An equipment supplier sells bench machines to makers of electronics and small assemblies, and to machine builders who set them into their own cells. It needs a desktop three-axis epoxy dispenser that lays beads and dots on parts held in the user's own fixtures. Some users will hang a tool of their own on the head.

The machine stands in a clean workshop, near people, and runs for a full shift. Glue will be spilt on it and wiped off with solvent. The flow must stop without a drip. A cartridge change must not shift the needle. If power fails, the head must not sink onto the work. An emergency stop must remove power from the motion and the dispensing. The working parts must be reachable with hand tools.

The maker is a general machine builder. It has welding, grinding, lathes, sheet work, machining centres, printing and assembly, and outside suppliers for castings, mouldings, extrusions, coatings and circuit boards.

| Item | Target or limit |
|---|---|
| Yearly volume | 300 |
| Travel, across × front to back × vertical | 300 × 300 × 100 mm |
| Speed | 500 mm/s level, 150 mm/s vertical |
| Payload | 10 kg on the table, 5 kg on the head |
| Repeatability | ±0.05 mm |
| Room from table to needle mount, head up | at least 120 mm |
| Bench space with hoses and cables, width × depth × height | 750 × 750 × 900 mm |
| Mass | at most 70 kg |
| Cartridge | 300 ml, 49.5 mm diameter, 215 mm long, M15 × 1.5 nozzle |
| Needle | Luer lock |
| Glue pressure | up to 7 bar |
| Supplies | 220 V mains; air at 4 to 7 bar in 6 mm tube |

---

**What should move**

The brief gives me two loads to hurry about: 10 kg on the table and 5 kg on the head, both at 500 mm/s. I first consider a bridge that travels over a fixed table. It would carry the cross carriage, about 14 kg with its payload, a beam of 2.3 kg and two legs, so well over 17 kg. It would also need driving at both legs to stay square. A table that moves under a fixed bridge weighs under 12 kg loaded and needs one drive. A single-sided arm would open up one side, but the same beam held at one end twists four times as far at its tip as it does in the middle when held at both. I take the fixed bridge and moving table. The table is 150 mm long and sweeps 454 mm with its overrun, inside a base 547 mm deep.

The frame is flat aluminium: a 15.88 mm top plate in the base, a beam of the same thickness, and two 12.7 mm columns. The top plate weighs about 9 kg. In steel it would weigh 26 kg, and that alone would break the 70 kg limit. At 300 machines a year I see no case for casting patterns, so plates are routed, blocks milled, and covers laser-cut and folded.

The columns run past the top plate down to the tray, so each is held at two heights. Between plate and beam 339 mm stand free. For the pair, 24EI/L³ = 24 × 69,000 × 25,000 / 339³, about 1,060 N/mm. A 65 N drive force therefore sways the bridge 0.06 mm.

**Speed without a screaming screw**

A 10 mm lead screw would have to turn at 3,000 rpm to give 500 mm/s, where a stepper has little torque left. A 20-tooth pulley of 3 mm pitch moves 60 mm a turn and needs only 500 rpm. At 6,400 steps a turn, one step is 0.0094 mm. At 3 m/s², the 14 kg carriage needs 42 N plus friction, and the 1.9 N m motor should give 65 N at full speed. The loaded table needs about 35 N.

X and Y share their motor, 15 mm belt, idler, saddle and clamp. Each runs on two 15 mm rails, 80 mm apart, with four blocks. Head and payload weigh 93 N and hang 185 mm ahead of the beam. That is 17 N m, or 215 N across the rails, shared by two blocks rated at 4.61 kN each. If a carriage overruns, it meets a polyurethane buffer after 2 mm. I estimate 4.5 mm of crush at full speed, and at first touch the blocks have 11 mm of rail left.

**Keeping glue off the rails**

Bellows would stack up at both ends and lengthen the base. Instead a fixed cover, 155 mm wide, lies over the rails and belt, and the saddle reaches round its edges. On Y, a 4.5 mm tongue runs in a 6.5 mm gap between the cover's lip and a folded skirt. Deck, Y cover and skirts are stainless steel, because they take the spills and the solvent.

**A head that neither drops nor drips**

A belt on the vertical axis would multiply the motor's load. A 12 × 10 ball screw reaches 150 mm/s at 900 rpm. It can be driven backwards by weight, so the motor has a spring-applied brake. The torque from 93 N is 93 × 0.01 / (2π) = 0.15 N m, against 0.6 N m of brake. The Z drive has 220 N at speed, and a tension spring takes 16 N off the load at the top and 42 N at the bottom. One rail is enough: 93 N at 141 mm, shared over blocks 52 mm apart, loads each with about 250 N. The motor stands behind the screw, over the bridge, and turns it by a short belt. This keeps the hood's top at 795 mm.

For the glue I could pulse the air over the cartridge and leave out a valve. But that air stays compressed after each pulse, and the needle oozes. I use a spool valve at the needle. Its 4.5 mm head opens by moving 5 mm forward and shuts by drawing back into a PTFE land. The last 0.5 mm sucks back 15.9 × 0.5 = 8 mm³. A quarter turn of the spool in its M5 thread changes that by 3 mm³. The rod seal lies right behind the inlet, so no glue stands there and cures.

The cartridge sits in an aluminium barrel, 58 mm outside and 51 mm inside. At the O-ring groove 2.35 mm of wall remain, so 7 bar gives 0.7 × 51 / 4.7 = 7.6 MPa. If someone unscrews the cap under pressure, its O-ring leaves the mouth while three turns still hold. With the cap off, the cartridge stands 13 mm proud to be gripped. The adapter beneath, which carries the valve, is piloted, dowelled and screwed to the barrel support, so a cartridge change leaves the needle alone.

**Power, air and leads**

The electronics fit in the base, so there is no second box on the bench. Three drives at 2 A, with valve, brake and fan, draw about 6.5 A from a 24 V, 14.6 A supply. One stop relay feeds drives, valve and brake, and the stop button's first contact drops it. The second contact disables the drives by itself and blocks the step, valve and brake lines. A second relay must be added in series, with that second contact to drop it. The restart line must then run through a contact of each relay that is closed only when its power contact is open, so a weld in either bars a restart. Both panels, the shell, the supply and the top plate have their own earth wires.

Leads climb between the left column and its cover. The Z leads and three air tubes then cross in a drag chain with a 50 mm bend radius. Shop air divides into a filtered and regulated branch for the valve's cylinder and a regulated one for the barrel, with a hand valve that vents it. Motors, rails, belts, screw, drives, switches, pendant and air fittings are bought.

**Putting it together and getting back in**

The tray takes webs and electrics first, then the top plate with its finished Y drive. Panels, deck and shell follow. The left column slides onto dowels, then the beam with its X drive, then the right column. The dowels are pressed into plate and beam only, so the portal comes apart again. The Z unit is built on its own plate and bolted to the X saddle. The head follows, and the air parts and pendant go on last.

For service, the shell drops 18 mm and slides forward. A hatch behind the bridge opens onto the X belt's tensioner. With the slide down and the hood off, a key reaches the X belt clamp through the Z plate.

**Check against the brief**

- Volume: the chosen processes suit 300 a year; not costed.
- Travel: met, 300 × 300 × 100 mm, plus 2 mm to each buffer. The needle's field covers the whole table but isn't centred on it: it lies 28 mm to the right and 54 mm forward.
- Speed: to be tested at full payload, since the torque of a stepper on 24 V is the least certain figure.
- Payload: met at rest, with 93 N on the head as above and 98 N on the table's four blocks of 4.61 kN each; moving it at full speed is to be tested.
- Repeatability: to be tested. The motors have no encoders, so a lost step goes unseen until the next homing.
- Room under the needle mount: met, 132 mm. At the bottom of the stroke 32 mm remain, which needle and work must fill.
- Bench space: met, about 680 × 665 × 800 mm over loose hoses and cables; the mains plug behind has room in the depth left over.
- Mass: met, about 60 kg without the guard that is still to come; this and the bench space are to be checked again with it.
- Cartridge, Luer needle and supplies: met. The cartridge's 49.5 × 215 mm has a bore of 51 mm and 216 mm of length; a Luer lock adapter, a 220 V inlet and a 6 mm push-in tee do the rest.
- Users' fixtures and tools: met, by four M4 holes in the table and eight M6 holes in the tool plate.
- Full shift: to be tested for heat in the base, which has one 60 mm fan; the belts' life has still to be worked out.
- Spilt glue and solvent: not met yet. Stainless steel bears them, but acetone attacks the polycarbonate of the stop head, mains rocker, gauge glass and filter bowl, the ABS pendant and its PVC plugs, which must all be bought in resistant materials. The paint is to be tested.
- Glue pressure: to be tested. The barrel's wall is strong enough by calculation, 7.6 MPa against a yield strength of about 240 MPa, but threads, seals and cap need a pressure test.
- Drip: not met yet if the air fails, for the valve's missing spring below; with air, to be tested with the thickest and thinnest glues.
- Needle position after a cartridge change: met by the fixed adapter.
- Head on power loss: not met yet. The brake holds it, but through the short Z belt, so a broken belt would let the head down. The brake must therefore sit on the screw itself, where 0.6 N m still suffices as the belt runs 1:1; the hood must grow up and forward to clear it. At 48 mm across, the brake would reach the hood's front face. The head's lower plate passes 4 mm ahead of that, but only at the hood's lower edge, so the hood must bulge at its top alone. The brake's carrier over the belt and the hood's shape have still to be worked out.
- Emergency stop: not met yet, for the single relay above and the barrel's pressure below; to be tested once both are changed. With one relay, a welded contact would leave the power on, and the button's second contact would only disable the drives and block the valve and brake lines. With two in series, the other relay still cuts it.
- People near it: not met yet, for the missing guard below.
- Access: met, though the X motor needs the bridge's roof off, and with it the fixed end of the drag chain.

I accept one weak spot. The belt slot splits the beam into two strips about 58 mm high. From their twist alone, 17 N m gives about 0.0005 rad, so the needle may sit 0.1 mm lower at mid-bridge than at the columns with a 5 kg tool. It repeats, so taught points absorb it. Sway under acceleration can show at the corners of a fast bead. That stays open: if test beads show it, the columns must be thicker. Three others I can't accept. The valve's cylinder has no return spring, so it needs air to shut. It must get one strong enough to overcome the seals' friction, which has to be measured. The barrel stays under pressure after a stop until the hand valve vents it. A solenoid valve on the stop relays must vent it as soon as they drop; its place in the barrel's line and its lead have still to be worked out. There is no guard round the moving table and head, and only a user's cell can be left to provide one. For the bench the machine needs its own, inside the bench space and the 10 kg still free, with a door switch in the stop circuit and with the deck's buttons and emergency stop moved outside.

None of the changes that I call for here and above is in the model that follows yet, and I won't release it without all of them.

design.py (build123d, millimetres) builds the pieces and their assembly, and ends with product, the parts list, where each made piece names the folder of its shop programs. Its other words: bodies: what moves as one, the first standing still; joins: how the copies of a body hold; joints: a tree, each at 0 in the pose drawn; stops: copies that meet at the end of a range; couples: gears, screws, belts and cables; springs: their two ends; cables: drawn only; order: each copy with the way it comes from, and how far; show: about six seconds of the product at work; slings: cloth or cord fast to two bodies; carries: the load of its use; yearly: how many are made in a year; spec: the ratings, loads, sizes and flows of such a product; drives: what moves each axis; tools: tool points with their payload; unit: two parts of one bought reducer or screw. Part 1 of 4:

FILE: design.py
"""Desktop three-axis epoxy dispenser: a Y table under a fixed bridge, an X carriage, a Z slide, a pressure barrel and a suck-back valve."""
import math

from build123d import *


UP, DOWN, LEFT, RIGHT, FRONT, BACK = (0, 0, 1), (0, 0, -1), (-1, 0, 0), (1, 0, 0), (0, -1, 0), (0, 1, 0)
STANDING, HANGING = (Align.CENTER, Align.CENTER, Align.MIN), (Align.CENTER, Align.CENTER, Align.MAX)
SIDES = (-1, 1)

# Stock and screw holes
SHEET, THICK, FILM = 1.52, 3.04, 0.5  # cover sheet, tray sheet, overlay
BEND, THICK_BEND = 2 * SHEET, 2 * THICK  # outer bend radii; the inner radius is one thickness
EDGE_BREAK, LONG_EDGE, LONG_RIM = 0.2, 15, 75  # sheet that is too large to tumble is brushed at the bench, along its outline, vents and windows
PITCH = {3: 0.5, 4: 0.7, 5: 0.8, 6: 1, 8: 1.25}
TAP_DRILL = {3: 2.5, 4: 3.3, 5: 4.2, 6: 5, 8: 6.8}
CLEAR = {3: 3.4, 4: 4.5, 5: 5.5, 6: 6.6, 8: 9, 10: 11}
SINK = {3: 6.2, 4: 7.6, 5: 9.4, 6: 11}  # counterbores
CLINCH = {3: (4.2, 6.3, 1.5), 4: (5.4, 7.9, 2)}  # shank, body and height of clinch nuts
WASHER_M5, WASHER_M6 = (5.3, 10, 1), (6.4, 12, 1.6)  # bore, outside and thickness
WELD_NUT_HOLE, GAP = 12.5, 0.5  # for M10; between a cover's edge and what stands beside it
ALLOWANCE = 0.35  # a side, for coat and bending where one cover goes over another
DOWEL_IN, DOWEL_L = {4: 6, 6: 12.5}, {4: 10, 6: 20}  # dowels are pressed so deep into one piece
SLIP = {d: d + 0.03 for d in DOWEL_L}  # and slide into the other
G18, G18_PITCH = 9.73, 0.907  # G1/8 air ports

# Base
WIDTH, DEPTH = 537, 547
BASE_Z, DECK_Z, DECK_LIP = 38, 179, 19.5
SIDE_X, SHELL_Y = 266.6, 1.9  # outer faces of the shell and column covers, just inside the deck's lips
RECESS_W, RECESS_Z, PANEL_Y = 350, 97, 21
FLOOR_Z, TRAY_LIP, TRAY_SCREW_Z = BASE_Z + THICK, 20, 48
PLATE_Z, PLATE_T, PLATE_W = DECK_Z - SHEET, 15.88, 420  # top plate under the deck
WEB_X, WEB_T, WEB_Y, WEB_L = 200, 12.7, 210, 360
WEB_H = PLATE_Z - PLATE_T - FLOOR_Z
FOOT_X, FOOT_YS, FOOT_D, FOOT_STEM_Z = 223, (60, 490), 52, 56
BUTTON_X, BUTTON_Y, BUTTON_PITCH, BUTTON_D, STOP_D = 236.5, 65, 46, 19, 16
OVERLAY_W, OVERLAY_L, OVERLAY_Y = 34, 192, 133
ROCKER_X, SOCKET_X, SWITCH_Z, ROCKER_CUT, JACK_PITCH = -135, 146, 74, (28.5, 22), 25
INLET_X, FAN_X, REAR_Z, INLET_CUT, FAN_PITCH = -150, 130, 105, (27.5, 32), 50

# Portal
PORTAL_W, COLUMN_Y, COLUMN_T = 477, 397, 12.7
COLUMN_X, COLUMN_D = (PORTAL_W + COLUMN_T) / 2, DEPTH - COLUMN_Y - 2 * SHEET - ALLOWANCE
BRIDGE_Z, BRIDGE_W, BEAM_Y = 592.5, 532, 408.5
END_BLOCK_W, END_BLOCK_H = 27, 145
HATCH_X, HATCH_W, HATCH_H, HATCH_LAP = 167, 116, 96, (6, 15)  # opening behind the X belt's tensioner

# X and Y axes, each in its own frame: x along the travel, z out of the plate that carries the rails
TRAVEL, OVERRUN, Y_MID = 300, 2, 278
HEAD_X, TABLE_Y = 6, 249
RAIL_L, RAIL_GAUGE, RAIL_W, RAIL_WAIST, RAIL_H, RAIL_PITCH, SEAT = 420, 80, 15, 12.6, 10, 40, 3
BLOCK_L, BLOCK_W, BLOCK_H, BLOCK_PITCH, BLOCK_HOLES = 42.1, 32, 16, 52, (20, 25)
# A buffer gives 200 N/mm end-on: 13.5 kg at 500 mm/s crush it 4.5 mm, the Z drive's 670 N 3.4 mm, and the blocks run on for 11 mm before a rail ends.
BUFFER_D, BUFFER_L, BUFFER_Z, STOP_BLOCK_L, STOP_BLOCK_W, STOP_BLOCK_H = 10, 10, 18, 14, 32, 24
COVER_W, COVER_H, COVER_LIP, COVER_Y = 155, 26.5, 8, 31
TOP_Z = BRIDGE_Z + COVER_W / 2
SADDLE_L, SADDLE_W, SADDLE_WALL, SADDLE_LOW, SADDLE_TOP = 100, 180, 10, BLOCK_H - SEAT, 33.5
TONGUE_T, SADDLE_T, SADDLE_BED, SADDLE_HOLES = 4.5, 10.5, 144, (90, 170)
SKIRT_X, SKIRT_H, SKIRT_FOOT, SKIRT_YS = 75, 10.5, 16, (33, 527)
WINDOW_W, WINDOW_YS, BRACKET_W = 116, (51, 509.5), 114
TABLE_W, TABLE_L, TABLE_T, TABLE_GRID, FIXTURE_PITCH = 200, 150, 10, 25, 30
BELT_PITCH, PULLEY_TEETH, BELT_TEETH, BELT_W = 3, 20, 287, 15  # HTD 3M
BELT_BACK, BELT_LAND, PULLEY_FLANGE, PULLEY_HUB, PULLEY_LIFT = 0.8, 0.38, 1.2, 6.5, 2.1
PULLEY_R = PULLEY_TEETH * BELT_PITCH / (2 * math.pi)
PULLEY_X = (BELT_TEETH - PULLEY_TEETH) * BELT_PITCH / 4
BELT_Z = PULLEY_LIFT + PULLEY_HUB + PULLEY_FLANGE + BELT_W / 2 + 0.75 - PLATE_T
BELT_SLOT, IDLER_H = 35, BELT_W + 1.5 + 2 * PULLEY_FLANGE
BELT_SLACK, TAKE_UP = 9, 2.5  # a wheel moves so far in, for its belt to pass the flanges, and so far out
SLOT_L, SLOT_SHIFT = CLEAR[5] + BELT_SLACK + TAKE_UP, (BELT_SLACK - TAKE_UP) / 2
IDLER_PLATE_XS, IDLER_PLATE_W, IDLER_PLATE_T, TENSION_XS = (-33, 37), 60, 10, (50, 62)
CLAMP_L, CLAMP_YS, CLAMP_ZS, CLAMP_SCREW_Z = 38.5, (-5.5, 10.2), (-6, 17.6), 13.5  # its first groove runs out at one end, and a whole land closes the other
CLAMP_STEP_Z = BELT_Z + BELT_W / 2 + 1.5
GROOVE_H, GROOVE_END_Z, GROOVE_XS = 1.25, CLAMP_STEP_Z - 1.2, [(BELT_PITCH / 2 - PULLEY_X) % BELT_PITCH + k * BELT_PITCH for k in range(-7, 6)]
MOTOR_W, MOTOR_HOLES, MOTOR_PILOT, MOTOR_SHAFT, MOTOR_SOCKET, MOTOR_L, Z_MOTOR_L = 56.4, 47.14, 38.1, 8, 36, 76, 56  # NEMA 23
BRAKE_D, BRAKE_L = 48, 16  # on the Z motor's rear shaft
FLAG_L, SENSOR_Y, Z_SENSOR_Y = 18.5, RAIL_GAUGE / 2, 33
SMALL_BEARING, BIG_BEARING = (5, 7.6, 13, 4), (10, 15.1, 26, 8)  # 695 and 7000: bore, inner ring, outside, width

# Z axis
Z_TRAVEL, Z_RAIL_L, Z_MID, Z_PLATE_T = 100, 220, 574, 10
Z_PLATE_Y = BEAM_Y - SADDLE_TOP - Z_PLATE_T
Z_PLATE_ZS, Z_SLIDE_W, Z_SLIDE_T, RIB_H, RIB_GAP = (457, 745), 64, 10, 21, 33  # the slide is a channel round the screw
EAR_L, EAR_Y, EAR_END = 12, 41.5, 48  # the slide's ear carries its lower buffer
SCREW_OUT, SCREW_D, SCREW_LEAD, SCREW_THREAD_L, BEARING_Z = 40, 12, 10, 205, 713  # ball screw
NUT_D, NUT_CIRCLE, NUT_Z, NUT_BRACKET_H = 24, 32, 665, 25
HOUSING_H, HOUSING_D, BEARING_CAP_T, COLLAR_H, NIP = 20, 60, 5, 7, 0.3  # the bearings stand proud by the nip, so that the cap clamps them
Z_BELT_TEETH, Z_BELT_W, Z_FACE, MOTOR_PLATE_T, MOTOR_PLATE_YS = 90, 9, 10.3, 8, (360, 470)
SPRING_ZS, SPRING_D, SPRING_WIRE = (500, 716), 12, 1.4
HOOD_W, HOOD_YS, HOOD_STEP_Z, HOOD_TOP_ZS, HOOD_R = SADDLE_L + 2 * ALLOWANCE, (301, 479), 676, (768, 795), 12.5
VENT_Y, VENT_Z, VENT_R = 409, 730, 35
CHAIN_Y, CHAIN_W, CHAIN_H, CHAIN_PITCH, CHAIN_LINKS, CHAIN_WALL = 522.5, 35, 20, 20, (16, 8, 6), 1.2
CHAIN_R = CHAIN_PITCH / (2 * math.sin(math.pi / (2 * CHAIN_LINKS[1])))
CHAIN_X = HEAD_X + 7 + CHAIN_LINKS[2] * CHAIN_PITCH  # centre of its bend
CHAIN_ZS = TOP_Z + CHAIN_H / 2, TOP_Z + CHAIN_H / 2 + 2 * CHAIN_R
CHAIN_XS = CHAIN_X - CHAIN_LINKS[0] * CHAIN_PITCH, CHAIN_X - CHAIN_LINKS[2] * CHAIN_PITCH

# Head
TOOL_W, TOOL_T, TOOL_Y, TOOL_ZS, TOOL_CORNER, TOOL_HOLES, TOOL_PITCH = 107, 10, 277, (438, 639), 20, 95, 35
LOWER_ZS, Z_FOOT_H, TOOL_SCREW_Z = (412, 473), 26, 459
Z_FOOT_TONGUE, Z_FOOT_PLAY = 3, 0.1
BARREL_Y, BARREL_D, BARREL_BORE, BARREL_L, BARREL_PITCH = 224, 58, 51, 206, 1.5
SOCKET_L, MOUTH_L, MOUTH_D, RELIEF_L = 18, 8, BARREL_D + 0.1, 3  # cap and support take the tube: a plain mouth, the thread, its relief and a shoulder
BARREL_THREAD_L = SOCKET_L - MOUTH_L
BARREL_GROOVE_D, BARREL_GROOVE_W, BARREL_GROOVE_AT = 55.7, 2, 13.5  # squeezes the tube's O-rings 20 % in the mouths
SUPPORT_D, SUPPORT_Z, SUPPORT_H = 71, 436, 34.5
CAP_D, CAP_H, CAP_BORE_H = 70, 39.5, 32
ADAPTER_D, ADAPTER_FLAT, ADAPTER_H, NECK_D, NECK_H = 53, 25, 53, 29, 19.5
SPIGOT_D, SPIGOT_PLAY, SPIGOT_GROOVE_D, SPIGOT_GROOVE_W, SPIGOT_GROOVE_AT, ADAPTER_CIRCLE, NOZZLE_SOCKET = 30, 0.03, 26.8, 2.65, 41, 42, 19
TUBE_Z = SUPPORT_Z + SUPPORT_H - SOCKET_L
CAP_Z = TUBE_Z + BARREL_L - SOCKET_L
NOZZLE_D, CARTRIDGE_D, CARTRIDGE_BORE, CARTRIDGE_L = 15, 49.5, 47, 215  # 300 ml cartridge with an M15 x 1.5 nozzle

# Valve, in its own frame: z along the spool from the barrel's axis, x up, y to the front
VALVE_Z, VALVE_D, VALVE_FLAT = 389.5, 39, 14
BODY_ZS, VALVE_CAP_L, OUTLET_Z, OUTLET_SEAT = (-38.5, 17), 27, 28, 18.5
FLANGE_W, FLANGE_T, SPACER_D, SPACER_L, SPACER_AT = 40, 8.5, 7, 23, 14
CYLINDER_L, STROKE, ROD_END = 36, 5, -59.5
SPOOL_D, SPOOL_PLAY, SPOOL_NECK, SPOOL_HEAD, SPOOL_RAMP, SPOOL_ZS = 6, 0.03, 2.4, 4.5, 2.5, (2.5, 9.5, 15.5)  # both ends of the neck, and the tip
SPOOL_THREAD_ZS, THIN_NUT_H = (ROD_END - 8, ROD_END + 4.5), 2.5
CHAMBER_D, CHAMBER_ZS, THROAT_D, INLET_D, OUTLET_D, PILOT_L = 9, (-5, 9), 7, 6.5, 10, 2
SEAT_D, SEAT_L, SEAT_FLOOR, NOSE_L, LAND_D, LAND_L = 16, 6, 1, 2.5, SPOOL_HEAD - 0.03, 2  # the land in the seat's nose grips the spool's head
SEAL_D, SEAL_L, BUSH_D = 12, 4, 14  # the rod's lip seal lies right behind the inlet, so that no glue stands and cures
SEAL_Z, SEAT_Z = CHAMBER_ZS[0] - SEAL_L - 0.5, BODY_ZS[1] + PILOT_L - SEAT_L
BUSH_L = SEAL_Z - BODY_ZS[0] + PILOT_L
GLAND_D, GLAND_L, RING_D, OUTLET_RING_D, RING_GAP = 9.4, 2, 19.6, 9.6, 1.15  # grooves that squeeze the seat's O-ring 18 % and the face rings 23 %
SPIGOT_Z = SUPPORT_Z - VALVE_Z - VALVE_FLAT  # on the adapter
CYLINDER_Z = BODY_ZS[0] - FLANGE_T - SPACER_L
PISTON_Z, LUER_L = CYLINDER_Z - 25, 17.5

# Air box, filter-regulator and pendant
BOX_W, BOX_YS, BOX_ZS, GAUGE_Z, KNOB_Z = 92, (402, 507), (471, 672), 612, 531
BOX_X, BOX_PORT_Y, GAUGE_D, KNOB_NECK, UNION_D = -314, 454, 40, 30, 14
FILTER_X, FILTER_Y, FILTER_Z = -302, 450, 159
PENDANT_X, PENDANT_Y, PENDANT_Z, PENDANT_T, PENDANT_H, PENDANT_WS = 270.7, 464, 389, 31, 203, (64, 80)
CLIP_Z, CLIP_H, CLIP_W, CLIP_D, CLIP_LIP = 438, 50, 65, 37, 9
PENDANT_SPLIT, PLUG_L = 16, 39
AIR_D, GAUGE_TUBE_D, ELBOW, SMALL_ELBOW = 6, 4, (16, 21), (11, 22)  # tubes; height and arm of the elbows

# Electrics on the tray
SUPPLY_AT, MAINS_FILTER_AT, BOARD_AT = (-120, 300), (-125, 125), (85, 150)
SLEEVE_D, SLEEVE_YS, P_CLIP_T, P_CLIP_ARM = 6, (110, 430), 1.2, 11
DRIVE_XS, DRIVE_Y, DRIVE_H = (50, 100, 150), 320, 76
SUPPLY_TERMINALS = [9.5 * k - 49.75 for k in range(9)]  # L, N, earth, three minus, three plus
BOARD_W, BOARD_L, BOARD_T, BOARD_HOLES, STANDOFF_H, TERMINAL_H = 160, 110, 1.6, (150, 100), 10, 10.5
BOARD_PLUGS = {"24 V": (-70, 22), "X power": (-30, 44), "Y power": (-14, 44), "Z power": (2, 44), "X step": (22, 47), "Y step": (40, 47), "Z step": (58, 47),
               "stop": (-70, -8), "fan": (-70, -22), "valve": (-70, -36), "brake": (-56, -47), "X home": (-42, -47), "Y home": (-26, -47), "Z home": (-10, -47), "buttons": (22, -47), "pendant": (56, -47)}


# Frames and hole patterns. A screw's place is the middle of the face that its head bears on, with z pointing out.
def frame(origin, z, x=None):
    return Location(Plane(origin, x_dir=x, z_dir=z))


def facing(way, points):
    return [frame(p, way) for p in points]


def on(parent, places):
    return [parent * p for p in places]


def spot(place, *offset):
    return tuple(round(c, 4) for c in (place * Pos(*offset)).position)


def within(parent, places):
    return on(parent.inverse(), places)


def below(places, depth):
    return [p * Pos(0, 0, -depth) for p in places]


def reverse(places, depth):
    """The same holes seen from the far side of a wall."""
    return [p * Pos(0, 0, -depth) * Rot(180, 0, 0) for p in places]


def corners(x, y, z=0, way=UP, at=(0, 0)):
    return facing(way, [(at[0] + a * x / 2, at[1] + b * y / 2, z) for a in SIDES for b in SIDES])


def both_sides(x, points):
    return [frame((s * x, y, z), (s, 0, 0)) for s in SIDES for y, z in points]


def side_of(places, side):
    return [p for p in places if p.position.X * side > 0]


def rail_holes(length):
    count = math.ceil(length / RAIL_PITCH)
    return [(k - (count - 1) / 2) * RAIL_PITCH for k in range(count)]


def reach(travel):
    """From the middle until a buffer is met."""
    return travel / 2 + OVERRUN


def stop_blocks(travel, y):
    return [Pos(s * (reach(travel) + SADDLE_L / 2 + BUFFER_L + STOP_BLOCK_L / 2), y, 0) * Rot(0, 0, 90 * (1 - s)) for s in SIDES]


Y_AXIS, X_AXIS, Z_AXIS = frame((0, Y_MID, PLATE_Z), UP, BACK), frame((0, BEAM_Y, BRIDGE_Z), FRONT, LEFT), frame((HEAD_X, Z_PLATE_Y, Z_MID), FRONT, UP)
Y_SADDLE, X_SADDLE, Z_SLIDE = Y_AXIS * Pos(TABLE_Y - Y_MID, 0, 0), X_AXIS * Pos(-HEAD_X, 0, 0), Z_AXIS * Pos(Z_TRAVEL / 2, 0, 0)
RAIL_YS = [s * RAIL_GAUGE / 2 for s in SIDES]
MOTOR, IDLER = Pos(PULLEY_X, 0, -PLATE_T), Pos(-PULLEY_X, 0, -PLATE_T)
SENSOR, Z_SENSOR = Pos(TRAVEL / 2 + SADDLE_L / 2 + FLAG_L, SENSOR_Y, 0), Pos(Z_TRAVEL / 2 + SADDLE_L / 2 + FLAG_L, Z_SENSOR_Y, 0)
FLAG, Z_FLAG = Pos(SADDLE_L / 2, SENSOR_Y, SADDLE_LOW), Pos(SADDLE_L / 2, Z_SENSOR_Y, SADDLE_LOW)
AXIS_STOPS, BUFFER_SEAT = stop_blocks(TRAVEL, RAIL_YS[0]), frame((-STOP_BLOCK_L / 2, 0, BUFFER_Z), LEFT)
EAR_SEAT = frame((SADDLE_L / 2 - EAR_L, EAR_Y, BUFFER_Z), LEFT)
Z_STOPS = [Pos(SADDLE_L / 2 - EAR_L - BUFFER_L - reach(Z_TRAVEL) - STOP_BLOCK_W / 2, EAR_Y, 0) * Rot(0, 0, 90), stop_blocks(Z_TRAVEL, 0)[1]]
WEBS = [Pos(s * WEB_X, WEB_Y, FLOOR_Z) for s in SIDES]
COLUMNS = [Pos(s * COLUMN_X, COLUMN_Y + SHEET + COLUMN_D / 2, FLOOR_Z) for s in SIDES]
HATCH = frame((HATCH_X, DEPTH, BRIDGE_Z), BACK, LEFT)
END_BLOCKS = [frame((s * (BRIDGE_W - END_BLOCK_W) / 2, COLUMN_Y, BRIDGE_Z), FRONT, (s, 0, 0)) for s in SIDES]
SKIRTS = [frame((s * SKIRT_X, sum(SKIRT_YS) / 2, DECK_Z), UP, (s, 0, 0)) for s in SIDES]
CARRIAGE = Pos(HEAD_X, 0, 0)
SCREW_Y = Z_PLATE_Y - SCREW_OUT
Z_MOTOR_Y = SCREW_Y + (Z_BELT_TEETH - PULLEY_TEETH) * BELT_PITCH / 2
BALL_SCREW = frame((HEAD_X, SCREW_Y, BEARING_Z), UP, BACK) * Rot(0, 0, 180 / PULLEY_TEETH)
BALL_NUT = Pos(HEAD_X, SCREW_Y, NUT_Z)
BEARING_TOP = Pos(HEAD_X, SCREW_Y, BEARING_Z + 2 * BIG_BEARING[3])
HOUSING = BEARING_TOP * Pos(0, 0, -NIP)
Z_MOTOR = frame((HEAD_X, Z_MOTOR_Y, Z_PLATE_ZS[1]), UP, LEFT)
Z_FOOT = Pos(HEAD_X, TOOL_Y + 2 * TOOL_T, LOWER_ZS[0])
LOWER_PLATE, TOOL_PLATE = Pos(HEAD_X, TOOL_Y + TOOL_T, LOWER_ZS[0]), Pos(HEAD_X, TOOL_Y, TOOL_ZS[0])
SUPPORT, ADAPTER = Pos(HEAD_X, BARREL_Y, SUPPORT_Z), Pos(HEAD_X, BARREL_Y, VALVE_Z + VALVE_FLAT)
VALVE = frame((HEAD_X, BARREL_Y, VALVE_Z), RIGHT, UP)
PENDANT, CLIP = Pos(PENDANT_X, PENDANT_Y, PENDANT_Z), Pos(SIDE_X, PENDANT_Y, CLIP_Z)
FILTER = Pos(FILTER_X, FILTER_Y, FILTER_Z)
SUPPLY, BOARD = frame((*SUPPLY_AT, FLOOR_Z), UP, FRONT), Pos(*BOARD_AT, FLOOR_Z + STANDOFF_H)
ROCKER, SOCKET = frame((ROCKER_X, PANEL_Y, SWITCH_Z), FRONT, RIGHT), frame((SOCKET_X, PANEL_Y, SWITCH_Z), FRONT, RIGHT)
INLET, FAN = frame((INLET_X, DEPTH, REAR_Z), BACK, LEFT), frame((FAN_X, DEPTH - SHEET, REAR_Z), FRONT, RIGHT)
GAUGE, REGULATOR = frame((BOX_X, BOX_YS[0], GAUGE_Z), FRONT, RIGHT), frame((BOX_X, BOX_YS[0], KNOB_Z), FRONT, RIGHT)
SOLENOID = frame((-SIDE_X - 6, 462, 572), LEFT, FRONT)
DUMP_VALVE, DUMP_MOUTHS = frame((-300, BOX_YS[1], 630), BACK, LEFT), [frame((0, s * 26, 8), (0, s, 0)) for s in SIDES]
GAUGE_FITTING = GAUGE * frame((0, 0, -26), DOWN)
FEET = [Pos(s * FOOT_X, y, 0) for s in SIDES for y in FOOT_YS]
BUTTONS = [Pos(BUTTON_X, BUTTON_Y + k * BUTTON_PITCH, DECK_Z + FILM) for k in range(3)]
STOP = Pos(BUTTON_X, BUTTON_Y + 3 * BUTTON_PITCH, DECK_Z + FILM)
PLUGS = [SOCKET * Pos(0, 0, 5), PENDANT * frame((11, 0, 0), DOWN, BACK)]
UNIONS = facing(UP, [(BOX_X + s * 14, BOX_PORT_Y, BOX_ZS[1]) for s in SIDES]) + facing(DOWN, [(BOX_X + 2, BOX_PORT_Y, BOX_ZS[0])])
BOX_GROMMETS = facing(DOWN, [(-283, 480, BOX_ZS[0])]) + facing(BACK, [(BOX_X - 28, BOX_YS[1], KNOB_Z), (BOX_X, BOX_YS[1], KNOB_Z)])
BRIDGE_GROMMET, GLAND = frame((CHAIN_XS[0] - 38, CHAIN_Y, TOP_Z), UP), frame((-212, DEPTH, 85), BACK, RIGHT)
BARREL_ELBOW = frame((HEAD_X, BARREL_Y, CAP_Z + CAP_H), UP, (-1, -1, 0))
FILTER_ELBOWS = [FILTER * frame((0, s * 19, -22), (0, s, 0), UP) for s in SIDES]
CYLINDER_PORTS = [frame((0, -FLANGE_W / 2, CYLINDER_Z - CYLINDER_L / 2 + s * 10), FRONT, RIGHT) for s in SIDES]
TEE = Pos(-331, 485, 283) * Rot(0, 5, 150)
TEE_MOUTHS = [frame(21 * Vector(way), way) for way in (UP, DOWN, RIGHT)]
UNION_MOUTHS = [frame((0, 0, 12), UP), frame((0, 0, -20), DOWN)]
REGULATOR_MOUTHS = facing(DOWN, [(-12, 0, -44), (0, 0, -44), (0, 13, -44)])  # in, out, gauge
SOLENOID_MOUTHS = facing(BACK, [(x, 18, 7.5) for x in (-17, -3)]) + facing(FRONT, [(-10, -18, 7.5)])  # A, B, P
PENDANT_SCREEN, PENDANT_KEYS = (frame((PENDANT_T, 0, z), RIGHT, BACK) for z in (163, 68))
Z_BELT = frame((HEAD_X, (SCREW_Y + Z_MOTOR_Y) / 2, Z_PLATE_ZS[1] + PULLEY_LIFT + PULLEY_HUB + PULLEY_FLANGE + Z_FACE / 2), UP, BACK)
TIES = [Pos(HEAD_X - TOOL_HOLES / 2, TOOL_Y, TOOL_ZS[1] - 9.5 - k * 35.5) for k in (0, 3)]
HOSE_TIES = [frame((-62.5, 262, 786), (0, -1, 0.35), RIGHT), frame((-70, 195, 730), DOWN, RIGHT)]  # round the three tubes to the head
PAIR_TIE, HOSE_PITCH = frame((-243, 509, 697), (1, 0, -0.45), FRONT), AIR_D + 0.1  # round the cylinder's two, over the bridge
Z_LEADS = [spot(Z_MOTOR, 0, -MOTOR_SOCKET, 7 - Z_MOTOR_L), spot(Z_AXIS * Z_SENSOR, 9, 0, 0), spot(Z_MOTOR, BRAKE_D / 2 + 2, 0, -Z_MOTOR_L - BRAKE_L / 2)]  # of motor, sensor and brake
HOOD_GROMMETS = facing(BACK, [(x, MOTOR_PLATE_YS[1] + SHEET, z - drop) for (x, _, z), drop in zip(Z_LEADS, (0, 1.6))])
SCREW_END = Z_PLATE_ZS[1] - BEARING_Z  # the ball screw's pulley is level with the motor's
JOURNAL_END = SCREW_END + PULLEY_LIFT - 0.3

# Screws of the frame and covers
WEB_YS = [WEB_Y + k * 160 for k in (-1, 0, 1)]
TRAY_SCREWS = facing(DOWN, [(s * WEB_X, y, BASE_Z) for s in SIDES for y in WEB_YS] + [(s * COLUMN_X, y, BASE_Z) for s in SIDES for y in (430, 515)])
PLATE_SCREWS = facing(UP, [(s * WEB_X, y, PLATE_Z - 6.5) for s in SIDES for y in WEB_YS])
PLATE_BOLTS = both_sides(PORTAL_W / 2 + COLUMN_T, [(y, PLATE_Z - PLATE_T / 2) for y in (420, 472, 520)])
PLATE_DOWELS = both_sides(PORTAL_W / 2, [(y, PLATE_Z - PLATE_T / 2) for y in (446, 496)])
BEAM_BOLTS = both_sides(PORTAL_W / 2 + COLUMN_T, [(BEAM_Y + PLATE_T / 2, BRIDGE_Z + s * 64) for s in SIDES])
BEAM_DOWELS = both_sides(PORTAL_W / 2, [(BEAM_Y + PLATE_T / 2, BRIDGE_Z + s * 10) for s in SIDES])
SHELL_SCREWS = both_sides(SIDE_X, [(y, TRAY_SCREW_Z) for y in (47, 386)])
PANEL_SCREWS = facing(FRONT, [(x, PANEL_Y, TRAY_SCREW_Z) for x in (-165, 0, 165)])
REAR_SCREWS = facing(BACK, [(x, DEPTH, z) for z in (TRAY_SCREW_Z, PLATE_Z - PLATE_T / 2) for x in (-190, 0, 190)])
LIP_SCREWS = both_sides(WIDTH / 2, [(y, 168) for y in (47, 363)])
DECK_SCREWS = facing(UP, [(s * x, 533, DECK_Z) for s in SIDES for x in (94, 227)])
OVERLAY_SCREW = facing(UP, [(BUTTON_X, 43, DECK_Z + FILM)])
SKIRT_HOLES = facing(UP, [(5 - SKIRT_FOOT, (k - 1.5) * 140, SHEET) for k in range(4)])
SKIRT_SCREWS = on(SKIRTS[0], SKIRT_HOLES) + on(SKIRTS[1], SKIRT_HOLES)
BRACKET_SCREWS = facing(UP, [(s * 36, y, DECK_Z + SHEET) for y in (44, 517) for s in SIDES])
COVER_FRONT_SCREWS = facing(FRONT, [(s * 50, COVER_Y, 194) for s in SIDES])
COVER_REAR_SCREWS = facing(UP, [(s * 40, 534.5, PLATE_Z + COVER_H) for s in SIDES])
COLUMN_SCREWS = [frame((s * COLUMN_X, y, z), way) for s in SIDES for y, way in ((COLUMN_Y, FRONT), (DEPTH, BACK)) for z in (221, 501)]
SKIRTING_SCREWS = both_sides(SIDE_X, [(y, TRAY_SCREW_Z) for y in (418, 520)])
END_BLOCK_SCREWS = facing(FRONT, [(s * COLUMN_X, COLUMN_Y - 8, BRIDGE_Z + k * 32) for s in SIDES for k in SIDES])
BRIDGE_SCREWS = facing(FRONT, [(s * 260, BEAM_Y - COVER_H, BRIDGE_Z + k * 50.5) for s in SIDES for k in SIDES])
ROOF_SCREWS = facing(UP, [(s * COLUMN_X, y, TOP_Z) for s in SIDES for y in (435, 536)])
SOFFIT_SCREWS = facing(DOWN, [(s * 214, BEAM_Y + PLATE_T / 2, BRIDGE_Z - COVER_W / 2) for s in SIDES])
HATCH_SCREWS = on(HATCH, corners(80, HATCH_H + HATCH_LAP[1], SHEET))
CHAIN_SCREWS = [facing(UP, [(x - 13, CHAIN_Y + s * 8, z - CHAIN_H / 2 + CHAIN_WALL) for s in SIDES]) for x, z in zip(CHAIN_XS, CHAIN_ZS)]
BOX_SCREWS = facing(LEFT, [(-SIDE_X - SHEET, y, z) for y in (425, 485) for z in (500, 640)])
LID_SCREWS = facing(LEFT, [(-SIDE_X - BOX_W, y, z) for y in (425, 485) for z in (BOX_ZS[0] + 10, BOX_ZS[1] - 10)])
SOLENOID_SCREWS = on(SOLENOID, facing(UP, [(x, 0, 15) for x in (-25, 5)]))
DUMP_SCREWS = on(DUMP_VALVE, facing(UP, [(s * 12, 0, 15) for s in SIDES]))
FILTER_SCREWS = facing(LEFT, [(-SIDE_X - SHEET, FILTER_Y + s * 15, FILTER_Z - 13) for s in SIDES])
CLIP_SCREWS = facing(RIGHT, [(SIDE_X + SHEET, PENDANT_Y + s * 14, CLIP_Z + CLIP_H / 2) for s in SIDES])

# Screws of the electrics
SUPPLY_SCREWS = on(SUPPLY, corners(150, 50, -THICK, DOWN))
DRIVE_SCREWS = facing(UP, [(x, DRIVE_Y + s * 56, FLOOR_Z + 3) for x in DRIVE_XS for s in SIDES])
MAINS_FILTER_SCREWS = facing(UP, [(MAINS_FILTER_AT[0] + s * 30, MAINS_FILTER_AT[1], FLOOR_Z + 1) for s in SIDES])
EARTH_SEAT, LOCK_WASHER = [frame((-150, 380, PLATE_Z - PLATE_T - 1), DOWN, RIGHT)], (4.1, 7.6, 0.9)  # under the bare top plate
EARTH_STUDS = [frame((-95, PANEL_Y + SHEET, SWITCH_Z), BACK, RIGHT), frame((-105, DEPTH - SHEET, REAR_Z), FRONT, RIGHT), frame((SHEET - SIDE_X, 150, 110), RIGHT, DOWN)]  # front panel, rear panel, shell
TRAY_STUDS = [Pos(-170, 425 + 20 * k, FLOOR_Z) for k in range(5)] + [frame((-232, 100, FLOOR_Z), UP, BACK)]  # one for each earth wire: supply, top plate, front panel, inlet, rear panel, shell
P_CLIPS = [frame((WEB_T / 2 - WEB_X, y, FLOOR_Z + WEB_H / 2 - P_CLIP_ARM), RIGHT, UP) for y in WEB_YS[1:]]
P_CLIP_SCREWS = [clip * Pos(P_CLIP_ARM, 0, 2 * P_CLIP_T + 0.2) for clip in P_CLIPS]
SLEEVE = frame(spot(P_CLIPS[0], 0, 0, P_CLIP_T + SLEEVE_D / 2), BACK) * Pos(0, 0, SLEEVE_YS[0] - WEB_YS[1])
STANDOFFS = corners(*BOARD_HOLES, FLOOR_Z, UP, BOARD_AT)
INLET_SCREWS = on(INLET, facing(UP, [(s * 20, 0, 3) for s in SIDES]))
FAN_SCREWS = on(FAN, corners(FAN_PITCH, FAN_PITCH, -SHEET, DOWN))
JACKS = facing(UP, [(s * JACK_PITCH / 2, 0, 0) for s in SIDES])


# Screws of an axis, in the frame of its plate or saddle
def rail_screws(length, ys):
    return facing(UP, [(x, y, RAIL_H - SEAT - 4.5) for y in ys for x in rail_holes(length)])


def blocks(ys):
    return [Pos(s * BLOCK_PITCH / 2, y, -SEAT) for y in ys for s in SIDES]


def block_screws(ys):
    return [p for block in blocks(ys) for p in on(block, below(BLOCK_THREADS, -6.6))]


def block_pins(y):
    """Two pins under a saddle or slide, which is pushed against one rail's blocks before it is tightened."""
    return facing(DOWN, [(s * BLOCK_PITCH / 2, y - BLOCK_W / 2 - 2, SADDLE_LOW) for s in SIDES])


BLOCK_THREADS = corners(*BLOCK_HOLES, BLOCK_H)
SET_SCREWS = [frame((8.5, 0, PULLEY_LIFT + PULLEY_HUB / 2), RIGHT), frame((0, 9, PULLEY_LIFT + PULLEY_HUB / 2), BACK)]  # the first bears on the shaft's flat
MOTOR_SCREWS = corners(MOTOR_HOLES, MOTOR_HOLES, -5, DOWN)
IDLER_SCREWS = corners(MOTOR_HOLES, MOTOR_HOLES, -IDLER_PLATE_T, DOWN, (sum(IDLER_PLATE_XS) / 2 + SLOT_SHIFT, 0))
TENSION_SCREWS = facing(DOWN, [(sum(TENSION_XS) / 2, s * MOTOR_HOLES / 2, -IDLER_PLATE_T) for s in SIDES])
JACK_SEAT = frame((TENSION_XS[1], 0, -IDLER_PLATE_T / 2), RIGHT)
STOP_BLOCK_SCREWS = facing(UP, [(0, s * 9, STOP_BLOCK_H - 8) for s in SIDES])
SENSOR_SCREWS, SENSOR_LEAD = facing(UP, [(8.5, s * 9.5, 3.2) for s in SIDES]), Pos(9, 0, 0)
FLAG_SCREWS = facing(RIGHT, [(SHEET, y, 5.2) for y in (-9, -21)])
CLAMP_SCREWS = facing(UP, [(s * 14, 1.5, SADDLE_LOW + SADDLE_T - 2.4) for s in SIDES])
GRIP_SCREWS = facing(BACK, [(s * 6, CLAMP_YS[1] + THICK, CLAMP_SCREW_Z) for s in SIDES])
SADDLE_SCREWS = corners(*SADDLE_HOLES, SADDLE_TOP + 5)
SADDLE_DOWELS = facing(UP, [(s * FIXTURE_PITCH, s * SADDLE_HOLES[1] / 2, SADDLE_TOP) for s in SIDES])

# Screws of the Z axis and the head
SLIDE_Y = Z_PLATE_Y - SADDLE_LOW - Z_SLIDE_T  # front face of the slide's web
Z_FOOT_L = SLIDE_Y - RIB_H - TOOL_Y - 2 * TOOL_T
HOUSING_SCREWS = on(CARRIAGE, facing(BACK, [(s * 15, Z_PLATE_Y + 5.5, BEARING_Z + z) for s in SIDES for z in (1, 11)]))
HOUSING_DOWELS = on(CARRIAGE, facing(BACK, [(s * 25, Z_PLATE_Y, BEARING_Z + 6) for s in SIDES]))
BEARING_CAP_SCREWS = corners(34, 24, BEARING_CAP_T)
NUT_SCREWS = corners(NUT_CIRCLE / math.sqrt(2), NUT_CIRCLE / math.sqrt(2), 10)
NUT_BRACKET_SCREWS = on(CARRIAGE, facing(FRONT, [(s * 25, SLIDE_Y - 23, NUT_Z - z) for s in SIDES for z in (6.5, 18.5)]))
MOTOR_PLATE_SCREWS = on(CARRIAGE, facing(UP, [(s * 27, Z_PLATE_Y + Z_PLATE_T / 2, Z_PLATE_ZS[1] + MOTOR_PLATE_T) for s in SIDES]))
Z_JACK_SEAT = CARRIAGE * frame((14, Z_PLATE_Y, Z_PLATE_ZS[1] - 4.5), FRONT, RIGHT)  # its screw pushes the motor back
ARM_SCREWS = on(CARRIAGE, facing(BACK, [(s * 11, MOTOR_PLATE_YS[1] + SHEET + THICK, Z_PLATE_ZS[1] + MOTOR_PLATE_T / 2) for s in SIDES]))
SPRING_PEGS = on(CARRIAGE, facing(RIGHT, [(Z_SLIDE_W / 2, SLIDE_Y + Z_SLIDE_T / 2, z) for z in SPRING_ZS]))
SPRING = Pos(spot(SPRING_PEGS[0], 0, 0, 9))
HOOD_SCREWS = on(CARRIAGE, both_sides(HOOD_W / 2 + SHEET, [(Z_PLATE_Y + Z_PLATE_T / 2, z) for z in (462, 664.5)]))
HOSE_PEG = on(CARRIAGE, facing(LEFT, [(-HOOD_W / 2 - SHEET, 308, 752)]))
LOWER_SCREWS = on(LOWER_PLATE, facing(FRONT, [(s * 26, 5.4, z) for s in SIDES for z in (6.5, 18)]))
SPARE_SCREWS = on(CARRIAGE, facing(FRONT, [(s * TOOL_HOLES / 2, TOOL_Y + TOOL_T + 4.4, TOOL_SCREW_Z - TOOL_PITCH) for s in SIDES]))
TOOL_SCREWS = on(CARRIAGE, facing(FRONT, [(s * TOOL_HOLES / 2, TOOL_Y + 5.4, TOOL_SCREW_Z) for s in SIDES]))
SUPPORT_SCREWS = on(CARRIAGE, facing(BACK, [(s * 24, TOOL_Y + TOOL_T - 5.4, SUPPORT_Z + z) for s in SIDES for z in (13, 27)]))
ADAPTER_SCREWS = on(ADAPTER, corners(ADAPTER_CIRCLE / math.sqrt(2), ADAPTER_CIRCLE / math.sqrt(2), NECK_H + 4.4, DOWN))
ADAPTER_DOWEL = on(SUPPORT, facing(DOWN, [(0, ADAPTER_CIRCLE / 2, 0)]))

# Screws of the valve, in its frame
INLET_BOLTS = facing(LEFT, [(-11.5, a * 10.5, b * 6) for a in SIDES for b in SIDES])
VALVE_CAP_SCREWS = corners(21, 21, BODY_ZS[1] + 19.5)
FLANGE_SCREWS = facing(DOWN, [(13.5 * x, 13.5 * y, BODY_ZS[0] - FLANGE_T) for x, y in ((1, 0), (0, 1), (-1, 0), (0, -1))])
SPACERS = [Pos(s * SPACER_AT, -s * SPACER_AT, CYLINDER_Z) for s in SIDES]
CYLINDER_SCREWS = reverse(SPACERS, CYLINDER_L - 6)
OUTLET = frame((-OUTLET_SEAT, 0, OUTLET_Z), LEFT, UP)


# Features, added to the part that is being built
def slab(x0, x1, y0, y1, z0, z1, mode=Mode.ADD):
    with Locations(((x0 + x1) / 2, (y0 + y1) / 2, (z0 + z1) / 2)):
        Box(abs(x1 - x0), abs(y1 - y0), abs(z1 - z0), mode=mode)


def peg(d, z0, z1, mode=Mode.ADD, at=(0, 0)):
    with Locations((*at, z0)):
        Cylinder(d / 2, z1 - z0, align=STANDING, mode=mode)


def drill(places, d, depth, above=0, mode=Mode.SUBTRACT):
    with Locations(*below(places, -above)):
        Cylinder(d / 2, depth + above, align=HANGING, mode=mode)


def tap(places, d, depth):
    """A blind tapped hole, drilled three pitches deeper than its thread."""
    drill(places, d, depth)
    drill(places, TAP_DRILL[d], depth + 3 * PITCH[d])


def ream(places, d, point=118):
    """A dowel's blind reamed hole, which ends in its drill's point."""
    depth = DOWEL_IN[d]
    drill(places, d, depth)
    drill(places, d - 0.2, depth + 0.5)
    with Locations(*reverse(places, depth + 0.5)):
        Cone(d / 2 - 0.1, 0, (d / 2 - 0.1) / math.tan(math.radians(point / 2)), align=STANDING, mode=Mode.SUBTRACT)


def slip(places, d, through):
    """The reamed holes that dowels, standing at the places, slide into."""
    drill(places, SLIP[d], 0, through)


def lead_in(place, d, size=0.5):
    """Chamfers the mouth of a bore."""
    with Locations(place):
        Cone(d / 2 - size, d / 2 + size, 2 * size, align=HANGING, mode=Mode.SUBTRACT)


def counterbore(places, d, under, over, sink=None):
    drill(places, CLEAR[d], under)
    drill(places, sink or SINK[d], 0, over)


def slots(places, length, width, depth, turn=0):
    for place in places:
        with BuildSketch(Plane(place)) as slot:
            SlotOverall(length, width, turn)
        extrude(slot.sketch, -depth, mode=Mode.SUBTRACT)


def window(place, length, width, radius, depth, mode=Mode.SUBTRACT):
    with BuildSketch(Plane(place)) as outline:
        RectangleRounded(length, width, radius)
    extrude(outline.sketch, -depth, mode=mode)


def hexagon(across, z0, z1, mode=Mode.ADD):
    with BuildSketch(Plane.XY.offset(z0)) as outline:
        RegularPolygon(across / 2, 6, major_radius=False)
    extrude(outline.sketch, z1 - z0, mode=mode)


def turned(*points, mode=Mode.ADD):
    """Revolves a half section of (diameter, z) points about z."""
    with BuildSketch(Plane.XZ) as half:
        Polygon(*[(d / 2, z) for d, z in points], align=None)
    revolve(half.sketch, Axis.Z, mode=mode)


def ring_groove(d, width, z):
    """An O-ring's groove round the outside, with its floor at the diameter d."""
    turned((d, z - width / 2), (2 * d, z - width / 2), (2 * d, z + width / 2), (d, z + width / 2), mode=Mode.SUBTRACT)


def folded(axis, start, end, points, t=SHEET, radii=None):
    """A folded strip from start to end along the axis. The points, in the two other coordinates, run anticlockwise round its outside; the metal lies to their left."""
    line = [Vector(*p) for p in points]
    ways = [(b - a).normalized() for a, b in zip(line, line[1:])]
    lefts = [Vector(-w.Y, w.X) for w in ways]
    inner = [p + (a + b) * (t / (1 + a.dot(b))) for p, a, b in zip(line, lefts[:1] + lefts, lefts + lefts[-1:])]
    with BuildSketch() as section:
        Polygon(*line, *inner[::-1], align=None)
        for k, r in enumerate(radii or [t] * (len(line) - 2), 1):
            hollow_left = ways[k - 1].cross(ways[k]).Z > 0
            fillet(section.vertices().sort_by_distance((inner if hollow_left else line)[k])[0], r)
            fillet(section.vertices().sort_by_distance((line if hollow_left else inner)[k])[0], r + t)
    plane, way = {"x": (Plane.YZ.offset(start), RIGHT), "y": (Plane.XZ.offset(-start), BACK), "z": (Plane.XY.offset(start), UP)}[axis]
    extrude(plane * section.sketch, end - start, dir=way)


def break_edges(piece, size, t=SHEET):
    """Breaks a cover's long cut edges and the rims of its vents and windows, on both faces. With a size of 0 it is as laser and brake leave it."""
    if size:
        faces = [face for face in piece.faces() if 2 * face.area > t * sum(edge.length for edge in face.edges())]  # all but the narrow faces of the cuts
        outline = [edge for face in faces for edge in face.outer_wire().edges()]
        rims = [edge for face in faces for rim in face.inner_wires() if rim.length > LONG_RIM for edge in rim.edges()]
        chamfer([edge for edge in outline if outline.count(edge) == 1 and edge.length > LONG_EDGE] + rims, size)


def rail_seats(length, ys, sensor, stops):
    """Rail seats with their tapped holes, and the holes of the stop blocks and the home sensor."""
    for y in ys:
        window(Pos(0, y, 0), length + 10.1, RAIL_W + 0.1, 5, SEAT)
    drill(below(rail_screws(length, ys), RAIL_H - 4.5), 3, 8)
    drill(below(rail_screws(length, ys), RAIL_H - 4.5), TAP_DRILL[3], 9.5)
    drill([screw for stop in stops for screw in on(stop, STOP_BLOCK_SCREWS)], 5, STOP_BLOCK_H + PLATE_T)
    tap(below(on(sensor, SENSOR_SCREWS), 3.2), 3, 10)
    drill([sensor * SENSOR_LEAD], 6.5, PLATE_T)


def belt_way():
    """The belt's slot, ending in the motor's pilot bore, and the holes of motor, idler and tension block."""
    window(Pos(-7.5, 0, 0), 2 * PULLEY_X + 15, BELT_SLOT, 8, PLATE_T)
    drill(below([MOTOR], -PLATE_T), MOTOR_PILOT + 0.1, PLATE_T)
    drill(below(on(MOTOR, MOTOR_SCREWS), 5) + below(on(IDLER, IDLER_SCREWS + TENSION_SCREWS), IDLER_PLATE_T), 5, PLATE_T)


# Base. Its sheet pieces have their origin on the bench, under the middle of the deck's front edge.
def make_base_tray(edge=EDGE_BREAK):
    side, front, rear, lip = SIDE_X - SHEET - ALLOWANCE, PANEL_Y + SHEET, DEPTH - SHEET, BASE_Z + TRAY_LIP
    with BuildPart() as tray:
        for y0, y1 in ((6, COLUMN_Y - 2), (COLUMN_Y + 5, rear - THICK_BEND - 1)):
            folded("y", y0, y1, [(-side, lip), (-side, BASE_Z), (side, BASE_Z), (side, lip)], THICK)
        slab(-RECESS_W / 2 - 4, RECESS_W / 2 + 4, 0, front + THICK_BEND + 3, BASE_Z, FLOOR_Z, Mode.SUBTRACT)
        folded("x", -RECESS_W / 2, RECESS_W / 2, [(front, lip), (front, BASE_Z), (COLUMN_Y, BASE_Z)], THICK)
        folded("x", 2 - PORTAL_W / 2, PORTAL_W / 2 - 2, [(COLUMN_Y - 10, BASE_Z), (rear, BASE_Z), (rear, lip)], THICK)
        drill(TRAY_SCREWS, CLEAR[6], THICK)
        drill(below(FEET, -FLOOR_Z), WELD_NUT_HOLE, THICK)
        drill(SUPPLY_SCREWS, CLEAR[4], THICK)
        drill(below(DRIVE_SCREWS, 3) + below(MAINS_FILTER_SCREWS, 1), 4, THICK)
        drill(STANDOFFS, 3, THICK)
        drill(below(SHELL_SCREWS + SKIRTING_SCREWS + PANEL_SCREWS + REAR_SCREWS[:3], SHEET), 4, THICK + ALLOWANCE)
        slots([Pos((k - 6.5) * 12, 62, FLOOR_Z) for k in range(14)], 40, 5, THICK, 90)  # air intake
        break_edges(tray, edge, THICK)
    return tray.part


def make_base_web():
    with BuildPart() as web:
        Box(WEB_T, WEB_L, WEB_H, align=STANDING)
        for s in SIDES:
            window(frame((WEB_T / 2, s * 80, WEB_H / 2), RIGHT, BACK), 120, 70, 15, WEB_T)
        tap(facing(DOWN, [(0, y - WEB_Y, 0) for y in WEB_YS]) + facing(UP, [(0, y - WEB_Y, WEB_H) for y in WEB_YS]), 6, 15)
        drill(within(WEBS[0], P_CLIP_SCREWS), 4, 2 * WEB_T)
    return web.part


def make_top_plate():
    front, shoulder, rear = (y - Y_MID for y in (PANEL_Y + 1, COLUMN_Y + SHEET, DEPTH - SHEET))
    with BuildPart() as plate:
        with BuildSketch() as outline:
            Polygon((front, 0), (front, -PLATE_W / 2), (shoulder, -PLATE_W / 2), (shoulder, -PORTAL_W / 2), (rear, -PORTAL_W / 2), (rear, 0), align=None)
            fillet(outline.vertices().sort_by_distance((shoulder, -PLATE_W / 2))[0], 10)
            mirror(about=Plane.XZ)
        extrude(amount=-PLATE_T)
        rail_seats(RAIL_L, RAIL_YS, SENSOR, AXIS_STOPS)
        belt_way()
        counterbore(within(Y_AXIS, PLATE_SCREWS), 6, PLATE_T, 6.5)
        drill(within(Y_AXIS, DECK_SCREWS + SKIRT_SCREWS + BRACKET_SCREWS + EARTH_SEAT), 4, 2 * PLATE_T)
        tap(within(Y_AXIS, below(PLATE_BOLTS, COLUMN_T)), 8, 15)
        ream(within(Y_AXIS, PLATE_DOWELS), 6)
        tap(within(Y_AXIS, below(REAR_SCREWS[3:], SHEET)), 4, 8)
    return plate.part

def make_base_shell(edge=EDGE_BREAK):
    half, top = RECESS_W / 2, PLATE_Z - 1.7
    with BuildPart() as shell:
        folded("z", BASE_Z, top, [(-SIDE_X, COLUMN_Y - GAP), (-SIDE_X, SHELL_Y), (SIDE_X, SHELL_Y), (SIDE_X, COLUMN_Y - GAP)])
        slab(-half - BEND - 1, half + BEND + 1, 0, PANEL_Y, BASE_Z, RECESS_Z, Mode.SUBTRACT)
        folded("z", BASE_Z, RECESS_Z - 1.6, [(-half - 10, SHELL_Y), (-half, SHELL_Y), (-half, PANEL_Y - GAP)])  # cheeks of the recess
        folded("z", BASE_Z, RECESS_Z - 1.6, [(half, PANEL_Y - GAP), (half, SHELL_Y), (half + 10, SHELL_Y)])
        drill(SHELL_SCREWS, CLEAR[4], SHEET)
        drill(LIP_SCREWS, CLINCH[4][0], 2 * BEND)
        break_edges(shell, edge)
    return shell.part


def d_shell(place, length, width, depth, mode):
    """The rounded trapezoid of a DE-9 connector."""
    with BuildSketch(Plane(place)) as outline:
        Trapezoid(length, width, 80, rotation=180)
        fillet(outline.vertices(), 2.4)
    extrude(outline.sketch, -depth, mode=mode)


def make_front_panel(edge=EDGE_BREAK):
    with BuildPart() as panel:
        folded("x", -RECESS_W / 2 - 3, RECESS_W / 2 + 3, [(PANEL_Y + SHEET, BASE_Z), (PANEL_Y + SHEET, RECESS_Z + 2), (SHELL_Y + 2, RECESS_Z + 2)])
        drill(PANEL_SCREWS, CLEAR[4], SHEET)
        window(ROCKER, *ROCKER_CUT, 0.3, SHEET)
        d_shell(SOCKET, 19.6, 10.4, SHEET, Mode.SUBTRACT)
        drill(on(SOCKET, JACKS), CLEAR[3], SHEET)
        break_edges(panel, edge)
    return panel.part


def make_rear_panel(edge=EDGE_BREAK):
    with BuildPart() as panel:
        slab(GAP - PORTAL_W / 2, PORTAL_W / 2 - GAP, DEPTH - SHEET, DEPTH, BASE_Z, PLATE_Z - GAP)
        drill(REAR_SCREWS + FAN_SCREWS, CLEAR[4], SHEET)
        window(INLET, *INLET_CUT, 1.5, SHEET)
        drill(below(INLET_SCREWS, 3), CLINCH[3][0], SHEET)
        drill([GLAND], 12.2, SHEET)
        for k in range(-3, 4):  # fan grille
            slots([FAN * Pos(0, 7 * k, 0)], min(2 * math.sqrt(28**2 - (7 * k) ** 2), 54), 4, SHEET)
        break_edges(panel, edge)
    return panel.part


def make_deck(edge=EDGE_BREAK):
    half, lip = WIDTH / 2, DECK_Z - DECK_LIP
    with BuildPart() as deck:
        folded("y", BEND, COLUMN_Y - GAP, [(half, lip), (half, DECK_Z), (-half, DECK_Z), (-half, lip)])
        folded("x", BEND - half, half - BEND, [(COLUMN_Y - 10, DECK_Z), (0, DECK_Z), (0, lip)])
        slab(GAP - PORTAL_W / 2, PORTAL_W / 2 - GAP, COLUMN_Y - 10, DEPTH, PLATE_Z, DECK_Z)
        slab(SHEET + 0.2 - half, half - SHEET - 0.2, 0, SHEET, lip, DECK_Z - BEND)  # the lips close the corners
        for s in SIDES:
            slab(s * (half - SHEET), s * half, 0, BEND, lip, DECK_Z - BEND)
        window(Pos(0, sum(WINDOW_YS) / 2, DECK_Z), WINDOW_W, WINDOW_YS[1] - WINDOW_YS[0], 4, SHEET)
        drill(LIP_SCREWS + DECK_SCREWS + SKIRT_SCREWS + BRACKET_SCREWS, CLEAR[4], BEND)
        drill(BUTTONS, BUTTON_D + 0.2, BEND)
        drill([STOP], STOP_D + 0.2, BEND)
        drill(OVERLAY_SCREW, CLINCH[3][0], BEND)
        break_edges(deck, edge)
    return deck.part


def make_button_overlay():
    own = Pos(BUTTON_X, OVERLAY_Y, DECK_Z)
    with BuildPart() as overlay:
        window(Pos(0, 0, FILM), OVERLAY_W, OVERLAY_L, 10, FILM, Mode.ADD)
        drill(within(own, BUTTONS), BUTTON_D + 0.2, FILM)
        drill(within(own, [STOP]), STOP_D + 0.2, FILM)
        drill(within(own, OVERLAY_SCREW), CLEAR[3], FILM)
    return overlay.part


# Portal
def make_column():
    own, height = COLUMNS[1], TOP_Z - SHEET - FLOOR_Z
    with BuildPart() as column:
        Box(COLUMN_T, COLUMN_D, height, align=STANDING)
        drill(within(own, side_of(PLATE_BOLTS + BEAM_BOLTS, 1)), CLEAR[8], COLUMN_T)
        slip(within(own, side_of(PLATE_DOWELS + BEAM_DOWELS, 1)), 6, COLUMN_T)
        slots(within(own, [frame((COLUMN_X + COLUMN_T / 2, y, z), RIGHT, BACK) for y, z in ((446, 120), (505, 640))]), 60, 32, COLUMN_T)  # cable ways
        tap(within(own, below(side_of(TRAY_SCREWS[6:], 1), THICK)), 6, 15)
        tap(within(own, below(side_of(COLUMN_SCREWS + ROOF_SCREWS, 1), SHEET)), 4, 8)
        tap(within(own, below(side_of(END_BLOCK_SCREWS, 1), 8 + SHEET)), 5, 12.5)
    return column.part


def column_cover(side, nuts, edge):
    """A channel that closes the cable way outside a column; nuts: where something is screwed to it."""
    inner, outer = side * PORTAL_W / 2, side * SIDE_X
    with BuildPart() as cover:
        folded("z", BASE_Z, TOP_Z - SHEET, [(inner, COLUMN_Y), (outer, COLUMN_Y), (outer, DEPTH), (inner, DEPTH)][::side])
        drill(side_of(COLUMN_SCREWS + SKIRTING_SCREWS, side), CLEAR[4], SHEET)
        drill(below(side_of(END_BLOCK_SCREWS, side), 8), CLEAR[5], SHEET)
        drill(below(nuts, SHEET), CLINCH[4][0], SHEET)
        break_edges(cover, edge)
    return cover.part


def make_left_column_cover(edge=EDGE_BREAK):
    return column_cover(-1, BOX_SCREWS + FILTER_SCREWS, edge)


def make_right_column_cover(edge=EDGE_BREAK):
    return column_cover(1, CLIP_SCREWS, edge)


def make_beam():
    with BuildPart() as beam:
        slab(-PORTAL_W / 2, PORTAL_W / 2, SHEET + 2 * GAP - COVER_W / 2, COVER_W / 2 - SHEET, -PLATE_T, 0)
        rail_seats(RAIL_L, RAIL_YS, SENSOR, AXIS_STOPS)
        belt_way()
        tap(within(X_AXIS, below(BEAM_BOLTS, COLUMN_T)), 8, 15)
        ream(within(X_AXIS, BEAM_DOWELS), 6)
        tap(within(X_AXIS, below(SOFFIT_SCREWS, SHEET)), 4, 8)
    return beam.part


def make_end_block():
    own, height = END_BLOCKS[1], COLUMN_Y - BEAM_Y + COVER_H - SHEET
    with BuildPart() as block:
        Box(END_BLOCK_W, END_BLOCK_H, height, align=STANDING)
        counterbore(within(own, side_of(END_BLOCK_SCREWS, 1)), 5, 8, height)
        drill(within(own, side_of(BRIDGE_SCREWS, 1)), 4, height + SHEET)
    return block.part


def make_bridge_cover(edge=EDGE_BREAK):
    half, low = COVER_W / 2, COVER_H - COVER_LIP
    with BuildPart() as cover:
        folded("x", -BRIDGE_W / 2, BRIDGE_W / 2, [(half, low), (half, COVER_H), (-half, COVER_H), (-half, low)])
        drill(within(X_AXIS, BRIDGE_SCREWS), CLEAR[4], SHEET)
        break_edges(cover, edge)
    return cover.part


def make_bridge_roof(edge=EDGE_BREAK):
    """It reaches forward over and under the beam, and leaves slots of 7 mm for the saddle."""
    half, low, front = PORTAL_W / 2 - GAP, BRIDGE_Z - COVER_W / 2, COLUMN_Y
    with BuildPart() as roof:
        folded("x", -half, half, [(front, low), (DEPTH, low), (DEPTH, TOP_Z), (front, TOP_Z)])
        for s in SIDES:  # ears over the columns
            slab(s * half, s * SIDE_X, front, DEPTH - BEND - 1, TOP_Z - SHEET, TOP_Z)
            slab(s * (half + 1.6), s * SIDE_X, front, DEPTH, TOP_Z - SHEET, TOP_Z)
        drill(ROOF_SCREWS + SOFFIT_SCREWS, CLEAR[4], SHEET)
        drill(CHAIN_SCREWS[0] + HATCH_SCREWS, CLINCH[3][0], BEND)
        drill([BRIDGE_GROMMET], 20, SHEET)
        window(HATCH, HATCH_W, HATCH_H, 8, SHEET)
        break_edges(roof, edge)
    return roof.part


def make_bridge_hatch():
    with BuildPart() as hatch:
        window(Pos(0, 0, SHEET), HATCH_W + 2 * HATCH_LAP[0], HATCH_H + 2 * HATCH_LAP[1], 5, SHEET, Mode.ADD)
        drill(within(HATCH, HATCH_SCREWS), CLEAR[3], SHEET)
    return hatch.part


# Pieces that the X and Y axes share
def make_saddle():
    with BuildPart() as saddle:
        slab(-SADDLE_L / 2, SADDLE_L / 2, -SADDLE_W / 2, SADDLE_W / 2, SADDLE_LOW, SADDLE_TOP)
        inside = SADDLE_W / 2 - SADDLE_WALL
        slab(-SADDLE_L, SADDLE_L, -inside, inside, SADDLE_LOW + SADDLE_T, SADDLE_TOP, Mode.SUBTRACT)
        for s in SIDES:  # the cover's lips run in these grooves
            slab(-SADDLE_L, SADDLE_L, s * SADDLE_BED / 2, s * inside, SADDLE_LOW + TONGUE_T, SADDLE_TOP, Mode.SUBTRACT)
        window(Pos(0, 5, CLAMP_ZS[1]), CLAMP_L + 6, 26, 3.5, SADDLE_T)  # takes the belt clamp
        counterbore(block_screws(RAIL_YS), 3, SADDLE_T, 5)
        counterbore(CLAMP_SCREWS, 4, SADDLE_T, 5, 8.5)
        tap(below(SADDLE_SCREWS, 5), 4, 12.5)
        ream(SADDLE_DOWELS + block_pins(RAIL_YS[0]), 4, 140)
        tap(below(on(FLAG, FLAG_SCREWS), SHEET), 3, 6)
    return saddle.part
